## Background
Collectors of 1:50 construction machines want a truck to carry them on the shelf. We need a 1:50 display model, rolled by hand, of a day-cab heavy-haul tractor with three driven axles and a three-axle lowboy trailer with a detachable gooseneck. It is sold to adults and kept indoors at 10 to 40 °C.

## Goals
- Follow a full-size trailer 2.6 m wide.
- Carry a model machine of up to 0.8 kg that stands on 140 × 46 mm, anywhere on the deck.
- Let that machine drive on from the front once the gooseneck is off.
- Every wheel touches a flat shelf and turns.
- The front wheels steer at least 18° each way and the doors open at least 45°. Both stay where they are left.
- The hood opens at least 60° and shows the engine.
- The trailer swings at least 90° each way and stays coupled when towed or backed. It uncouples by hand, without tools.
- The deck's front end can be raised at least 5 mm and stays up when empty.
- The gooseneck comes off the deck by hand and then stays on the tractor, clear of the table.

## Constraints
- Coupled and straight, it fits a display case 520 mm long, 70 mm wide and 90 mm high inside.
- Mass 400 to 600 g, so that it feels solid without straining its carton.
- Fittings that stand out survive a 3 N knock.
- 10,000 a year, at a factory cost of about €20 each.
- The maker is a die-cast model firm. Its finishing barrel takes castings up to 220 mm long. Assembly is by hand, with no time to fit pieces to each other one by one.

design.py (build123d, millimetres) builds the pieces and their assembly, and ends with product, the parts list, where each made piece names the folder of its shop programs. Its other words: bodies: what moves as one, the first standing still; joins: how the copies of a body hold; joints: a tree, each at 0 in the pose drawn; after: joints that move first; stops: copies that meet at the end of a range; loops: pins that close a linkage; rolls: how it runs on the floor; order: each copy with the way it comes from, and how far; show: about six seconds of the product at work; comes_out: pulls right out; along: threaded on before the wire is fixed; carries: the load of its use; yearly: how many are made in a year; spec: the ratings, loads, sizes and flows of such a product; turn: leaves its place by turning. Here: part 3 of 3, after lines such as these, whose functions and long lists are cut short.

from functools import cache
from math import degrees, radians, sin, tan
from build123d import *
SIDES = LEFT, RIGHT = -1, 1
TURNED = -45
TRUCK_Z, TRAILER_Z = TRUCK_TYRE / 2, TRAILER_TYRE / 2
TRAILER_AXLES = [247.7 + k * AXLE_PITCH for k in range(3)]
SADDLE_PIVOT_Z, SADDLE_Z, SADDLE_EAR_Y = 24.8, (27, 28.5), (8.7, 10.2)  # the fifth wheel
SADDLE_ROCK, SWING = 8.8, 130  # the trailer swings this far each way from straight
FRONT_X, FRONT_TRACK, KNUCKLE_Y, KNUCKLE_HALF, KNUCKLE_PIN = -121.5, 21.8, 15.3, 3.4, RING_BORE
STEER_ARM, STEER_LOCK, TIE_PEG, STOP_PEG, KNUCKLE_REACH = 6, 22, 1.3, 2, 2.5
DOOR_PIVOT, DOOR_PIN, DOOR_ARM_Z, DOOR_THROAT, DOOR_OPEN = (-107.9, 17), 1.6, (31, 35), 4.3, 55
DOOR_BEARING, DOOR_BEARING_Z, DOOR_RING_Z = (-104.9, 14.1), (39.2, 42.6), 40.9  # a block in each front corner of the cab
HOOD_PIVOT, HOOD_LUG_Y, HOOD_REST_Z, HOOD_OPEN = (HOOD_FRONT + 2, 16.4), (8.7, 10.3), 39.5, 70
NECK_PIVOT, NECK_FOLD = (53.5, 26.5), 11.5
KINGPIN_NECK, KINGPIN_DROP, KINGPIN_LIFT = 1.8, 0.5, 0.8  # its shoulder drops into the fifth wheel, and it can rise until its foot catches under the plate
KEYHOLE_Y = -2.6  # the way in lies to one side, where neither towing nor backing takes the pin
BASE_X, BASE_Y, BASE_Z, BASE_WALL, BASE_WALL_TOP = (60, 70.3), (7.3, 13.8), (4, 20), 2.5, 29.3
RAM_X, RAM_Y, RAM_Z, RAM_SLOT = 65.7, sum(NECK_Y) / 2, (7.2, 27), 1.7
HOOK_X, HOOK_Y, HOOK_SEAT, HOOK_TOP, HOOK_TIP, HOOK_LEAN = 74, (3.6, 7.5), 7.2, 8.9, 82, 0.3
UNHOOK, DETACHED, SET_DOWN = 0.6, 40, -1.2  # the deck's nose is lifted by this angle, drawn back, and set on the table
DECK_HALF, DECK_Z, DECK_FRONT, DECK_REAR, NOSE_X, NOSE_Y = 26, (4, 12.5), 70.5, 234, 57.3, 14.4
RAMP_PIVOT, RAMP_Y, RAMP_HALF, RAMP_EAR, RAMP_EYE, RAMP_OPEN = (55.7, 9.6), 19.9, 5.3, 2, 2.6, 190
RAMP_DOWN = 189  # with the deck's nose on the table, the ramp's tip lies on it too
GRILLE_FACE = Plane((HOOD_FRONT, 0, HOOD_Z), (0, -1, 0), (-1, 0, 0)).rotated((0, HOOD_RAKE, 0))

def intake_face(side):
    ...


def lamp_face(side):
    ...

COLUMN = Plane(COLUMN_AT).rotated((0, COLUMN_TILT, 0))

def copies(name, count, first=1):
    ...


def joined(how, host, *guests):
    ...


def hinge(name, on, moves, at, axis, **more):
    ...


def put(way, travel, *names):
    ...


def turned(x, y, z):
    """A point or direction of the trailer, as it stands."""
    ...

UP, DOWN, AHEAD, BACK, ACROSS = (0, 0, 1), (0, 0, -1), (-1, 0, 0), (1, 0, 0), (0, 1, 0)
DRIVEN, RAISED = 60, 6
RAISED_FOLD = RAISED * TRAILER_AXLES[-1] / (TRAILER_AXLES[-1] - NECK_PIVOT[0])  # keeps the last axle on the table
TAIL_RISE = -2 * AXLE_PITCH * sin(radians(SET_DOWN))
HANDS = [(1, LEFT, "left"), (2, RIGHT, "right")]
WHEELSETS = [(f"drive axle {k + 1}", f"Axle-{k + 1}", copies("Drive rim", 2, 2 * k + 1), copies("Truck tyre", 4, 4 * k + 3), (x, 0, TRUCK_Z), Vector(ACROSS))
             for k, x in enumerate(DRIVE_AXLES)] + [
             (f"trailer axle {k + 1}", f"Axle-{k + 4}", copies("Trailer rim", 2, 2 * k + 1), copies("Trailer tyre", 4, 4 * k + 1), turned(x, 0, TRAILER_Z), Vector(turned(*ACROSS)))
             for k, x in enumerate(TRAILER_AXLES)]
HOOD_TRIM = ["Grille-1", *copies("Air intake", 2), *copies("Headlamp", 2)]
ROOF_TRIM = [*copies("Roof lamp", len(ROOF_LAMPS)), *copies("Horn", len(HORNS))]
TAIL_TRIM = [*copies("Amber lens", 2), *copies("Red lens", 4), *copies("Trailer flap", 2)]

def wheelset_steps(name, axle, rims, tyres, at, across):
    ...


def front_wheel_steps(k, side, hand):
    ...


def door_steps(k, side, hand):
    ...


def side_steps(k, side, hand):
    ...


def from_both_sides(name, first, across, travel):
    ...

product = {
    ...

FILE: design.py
    "joins": [
        *joined("glue", "Chassis-1", "Engine-1", "Suspension-1", "Bumper-1", "Urea tank-1", "Walkway-1", "Headache rack-1", "Tractor flaps-1",
                *copies("Step box", 2), *copies("Fuel tank", 2), *copies("Quarter fender", 2)),
        *joined("press", "Chassis-1", *copies("Black pivot pin", 4)),
        *joined("glue", "Hood-1", *HOOD_TRIM),
        *joined("glue", "Cab-1", "Windshield-1", "Rear window-1", "Visor-1", "Left stack-1", "Right stack-1", *ROOF_TRIM),
        ["Dashboard-1", "Cab floor-1", "glue"], ["Steering wheel-1", "Dashboard-1", "glue"],
        ["Light bar-1", "Headache rack-1", "glue"], ["Front sign-1", "Headache rack-1", "press"], ["Rear sign-1", "Deck-1", "press"],
        *[join for k, _, hand in HANDS for join in (
            [f"{hand.title()} mirror-1", f"{hand.title()} door-1", "glue"], [f"Spray flap-{k}", f"Quarter fender-{k}", "glue"],
            [f"Wheel pin-{k}", f"Knuckle-{k}", "press"], [f"Truck tyre-{k}", f"Front rim-{k}", "press"], [f"Ramp pin-{k}", f"Ramp-{k}", "press"])],
        # The rims are pressed on knurls; the tyres are stretched over the rims, not driven on
        *[join for _, axle, rims, tyres, *_ in WHEELSETS for join in joined("press", axle, *rims) + joined("press", rims[0], *tyres[:2]) + joined("press", rims[1], *tyres[2:])],
        *joined("press", "Gooseneck-1", "Kingpin-1", *copies("Pivot pin", 2), *copies("Cylinder pin", 2, 3)),
        *joined("press", "Neck base-1", *copies("Cylinder pin", 2)),
        *joined("glue", "Neck base-1", "Power pack-1", "Lock fitting-1"),
        *joined("glue", "Deck-1", *TAIL_TRIM),
        *joined("glue", "Deck-1", *copies("Planks", 2)),  # an elastic glue, since they grow more than the deck when warm
    ],

    "joints": [
        hinge("hood", "tractor", "hood", (HOOD_PIVOT[0], 0, HOOD_PIVOT[1]), (0, -1, 0), range=[0, HOOD_OPEN]),
        *[hinge(f"{hand} door", "tractor", f"{hand} door", (DOOR_PIVOT[0], side * DOOR_PIVOT[1], DOOR_RING_Z), (0, 0, side), range=[0, DOOR_OPEN],
                holds_by=[f"{hand.title()} door-1", f"Friction ring-{k}"]) for k, side, hand in HANDS],
        hinge("steer", "tractor", "left knuckle", (FRONT_X, -KNUCKLE_Y, TRUCK_Z), UP, range=[-STEER_LOCK, STEER_LOCK], holds_by=["Knuckle-1", "Friction ring-3"]),
        # These two have no range of their own: the tie rod's loop takes them as far as the steering goes
        hinge("right steer", "tractor", "right knuckle", (FRONT_X, KNUCKLE_Y, TRUCK_Z), UP),
        hinge("tie rod", "left knuckle", "tie rod", (FRONT_X + STEER_ARM, -KNUCKLE_Y, TRUCK_Z), UP),
        *[hinge(f"{hand} front wheel", f"{hand} knuckle", f"{hand} front wheel", (FRONT_X, side * FRONT_TRACK, TRUCK_Z), ACROSS) for _, side, hand in HANDS],
        # This is the fifth wheel's own range; nearer to straight, the neck's support arm or beams meet the tractor before the lower stop
        hinge("pitch", "tractor", "fifth wheel", (0, 0, SADDLE_PIVOT_Z), (0, -1, 0), range=[-SADDLE_ROCK, SADDLE_ROCK], lifted=True),
        hinge("swing", "fifth wheel", "neck", (0, 0, SADDLE_Z[1]), UP, range=[-SWING - TURNED, SWING - TURNED]),
        hinge("neck", "neck", "neck base", turned(NECK_PIVOT[0], 0, NECK_PIVOT[1]), turned(*ACROSS), range=[0, NECK_FOLD], lifted=True, holds_by=["Lift rod-1", "Lift cylinder-1"]),
        # The cylinders follow the neck through their loops
        *[joint for _, side, hand in HANDS for joint in (
            hinge(f"{hand} cylinder", "neck base", f"{hand} cylinder", turned(RAM_X, side * RAM_Y, RAM_Z[0]), turned(*ACROSS)),
            {"name": f"{hand} rod", "type": "slide", "on": f"{hand} cylinder", "moves": f"{hand} rod", "at": turned(RAM_X, side * RAM_Y, BASE_Z[1]), "axis": UP})],
        # The deck's nose is lifted off the hooks, turning about the last axle; set down, the deck stands on its nose and its first axle, and its tail rises
        {"name": "detach", "type": "turn-slide", "on": "neck base", "moves": "deck", "at": turned(TRAILER_AXLES[-1], 0, TRAILER_Z), "axis": turned(DETACHED, 0, TAIL_RISE), "about": turned(*ACROSS),
         "range": {"slide": [0, DETACHED], "turn": [SET_DOWN, UNHOOK]}, "comes_out": True, "after": {"detach.turn": UNHOOK, "detach.slide": DETACHED}},
        *[hinge(f"{hand} ramp", "deck", f"{hand} ramp", turned(RAMP_PIVOT[0], side * RAMP_Y, RAMP_PIVOT[1]), turned(0, -1, 0), range=[0, RAMP_OPEN],
                after={"detach.turn": UNHOOK, "detach.slide": DETACHED}) for _, side, hand in HANDS],
        *[hinge(name, "tractor" if "drive" in name else "deck", name, at, across) for name, *_, at, across in WHEELSETS],
    ],
    "loops": [{"between": ["tie rod", "right knuckle"], "at": (FRONT_X + STEER_ARM, KNUCKLE_Y, TRUCK_Z), "axis": UP},
              *[{"between": [f"{hand} rod", "neck"], "at": turned(RAM_X, side * RAM_Y, RAM_Z[1]), "axis": turned(*ACROSS)} for _, side, hand in HANDS]],
    "stops": [{"joint": joint, "at": at, "between": pair} for joint, at, *pair in [
        ("hood", 0, "Hood-1", "Cab-1"), ("hood", HOOD_OPEN, "Grille-1", "Bumper-1"),
        ("steer", -STEER_LOCK, "Tie rod-1", "Axle beam-1"), ("steer", STEER_LOCK, "Tie rod-1", "Axle beam-1"),
        ("pitch", -SADDLE_ROCK, "Fifth wheel-1", "Chassis-1"), ("pitch", SADDLE_ROCK, "Fifth wheel-1", "Chassis-1"),
        ("swing", -SWING - TURNED, "Ramp-1", "Fuel tank-1"), ("swing", SWING - TURNED, "Ramp-2", "Fuel tank-2"),
        ("neck", 0, "Neck base-1", "Gooseneck-1"), ("neck", NECK_FOLD, "Neck base-1", "Gooseneck-1"),
        *[stop for k, _, hand in HANDS for stop in (
            (f"{hand} door", 0, f"{hand.title()} door-1", "Cab floor-1"), (f"{hand} door", DOOR_OPEN, f"{hand.title()} door-1", "Cab-1"),
            (f"{hand} ramp", 0, f"Ramp-{k}", "Deck-1"), (f"{hand} ramp", RAMP_OPEN, f"Ramp-{k}", "Deck-1"))]]],
    "rolls": {"along": AHEAD, "wheels": [[f"{hand} front wheel", f"Truck tyre-{k}"] for k, _, hand in HANDS] + [[name, tyres[1]] for name, _, _, tyres, *_ in WHEELSETS[:3]]},
    "order": [
        {"put": ["Chassis-1"]},
        *[step for wheelset in WHEELSETS[:3] for step in wheelset_steps(*wheelset)],
        put(DOWN, 25, "Suspension-1"), put(DOWN, 8, *copies("Short screw", 2, 3)),
        *[step for hand in HANDS for step in front_wheel_steps(*hand)], put(DOWN, 10, "Tie rod-1"),
        {"group": "beam", "steps": [{"put": ["Axle beam-1"]}, put(UP, 5, *copies("Friction ring", 2, 3))]}, put(DOWN, 10, "@beam"), put(DOWN, 8, *copies("Short screw", 2)),
        put(UP, 10, "Engine-1"), put(UP, 10, "Fifth wheel-1"), *from_both_sides("Black pivot pin", 3, ACROSS, 8),
        {"group": "cab", "steps": [
            {"put": ["Cab-1"]}, {"put": ["Windshield-1"], "path": [[7, 0, 0], [0, 0, -48]]}, {"put": ["Rear window-1"], "path": [[-6, 0, 0], [0, 0, -48]]},
            put(AHEAD, 10, "Visor-1"), put(UP, 5, *ROOF_TRIM), *[step for hand in HANDS for step in door_steps(*hand)],
            {"group": "interior", "steps": [{"put": ["Cab floor-1"]}, put(UP, 30, "Dashboard-1"), put(COLUMN.z_dir, 5, "Steering wheel-1")]}, put(DOWN, 42, "@interior")]},
        put(UP, 40, "@cab"), put(DOWN, 18, *copies("Long screw", 2)),

        {"group": "hood", "steps": [{"put": ["Hood-1"]}, put(GRILLE_FACE.z_dir, 5, "Grille-1"),
                                    *[put(face(side).z_dir, 12, f"{name}-{k}") for name, face in (("Air intake", intake_face), ("Headlamp", lamp_face)) for k, side, _ in HANDS]]},
        put(UP, 45, "@hood"), *from_both_sides("Black pivot pin", 1, ACROSS, 22), {"put": ["Bumper-1"], "path": [[0, 0, -2], [-20, 0, 0]]},
        *[step for hand in HANDS for step in side_steps(*hand)], put((0, LEFT, 0), 20, "Urea tank-1"),
        put(UP, 8, "Walkway-1"), put(UP, 50, "Headache rack-1"), put(UP, 8, "Light bar-1"), put(UP, 15, "Front sign-1"), put(BACK, 5, "Tractor flaps-1"),
        {"group": "trailer", "steps": [
            {"put": ["Deck-1"]}, put(UP, 6, *copies("Planks", 2)),
            *[step for wheelset in WHEELSETS[3:] for step in wheelset_steps(*wheelset)],
            put(DOWN, 15, "Axle carrier-1"), put(DOWN, 8, *copies("Short screw", 2, 5)),
            put(UP, 8, *copies("Ramp", 2)), *from_both_sides("Ramp pin", 1, turned(*ACROSS), 13),
            put(turned(*BACK), 5, *TAIL_TRIM[:-2]), put(turned(*BACK), 5, *TAIL_TRIM[-2:]), put(UP, 5, "Rear sign-1"),
            {"group": "gooseneck", "steps": [
                {"put": ["Gooseneck-1"]}, put(UP, 12, "Kingpin-1"), put(DOWN, 10, *copies("Lift rod", 2)), *from_both_sides("Cylinder pin", 3, turned(*ACROSS), 6),
                {"group": "base", "steps": [{"put": ["Neck base-1"]}, put(UP, 25, *copies("Lift cylinder", 2)), *from_both_sides("Cylinder pin", 1, turned(*ACROSS), 8)]},
                put(DOWN, 20, "@base"), *from_both_sides("Pivot pin", 1, turned(*ACROSS), 8), put(turned(*BACK), 12, "Lock fitting-1"), put(UP, 12, "Power pack-1")]},
            {"put": ["@gooseneck"], "path": [[0, 0, -2.2], turned(-30, 0, 0)]}]},
        {"put": ["@trailer"], "path": [[0, 0, (KINGPIN_DROP + KINGPIN_LIFT) / 2], [0, KEYHOLE_Y, 0], [0, 0, 30]]},
    ],
    "show": [
        {"move": {"swing": -TURNED, "steer": STEER_LOCK}, "seconds": 0.8},
        {"move": {"steer": 0, "roll": DRIVEN, **{name: -degrees(DRIVEN / TRAILER_Z) for name, *_ in WHEELSETS[3:]}}, "seconds": 1.2},
        {"move": {"hood": HOOD_OPEN, "left door": DOOR_OPEN, "right door": DOOR_OPEN, "pitch": RAISED, "neck": RAISED_FOLD}, "seconds": 1.2},
        {"move": {"pitch": 0, "neck": 0}, "seconds": 0.5},
        {"move": {"detach.turn": UNHOOK}, "seconds": 0.4},
        {"move": {"detach.slide": HOOK_TIP - DECK_FRONT}, "seconds": 0.4},
        {"move": {"detach.slide": DETACHED, "detach.turn": SET_DOWN}, "seconds": 0.8},
        {"move": {"left ramp": RAMP_DOWN, "right ramp": RAMP_DOWN}, "seconds": 1.2},
    ],
    "spec": {"size": [None, None, 79.5], "grams": 500},
    "carries": [{"on": ["Deck-1"], "newtons": 10}],
}
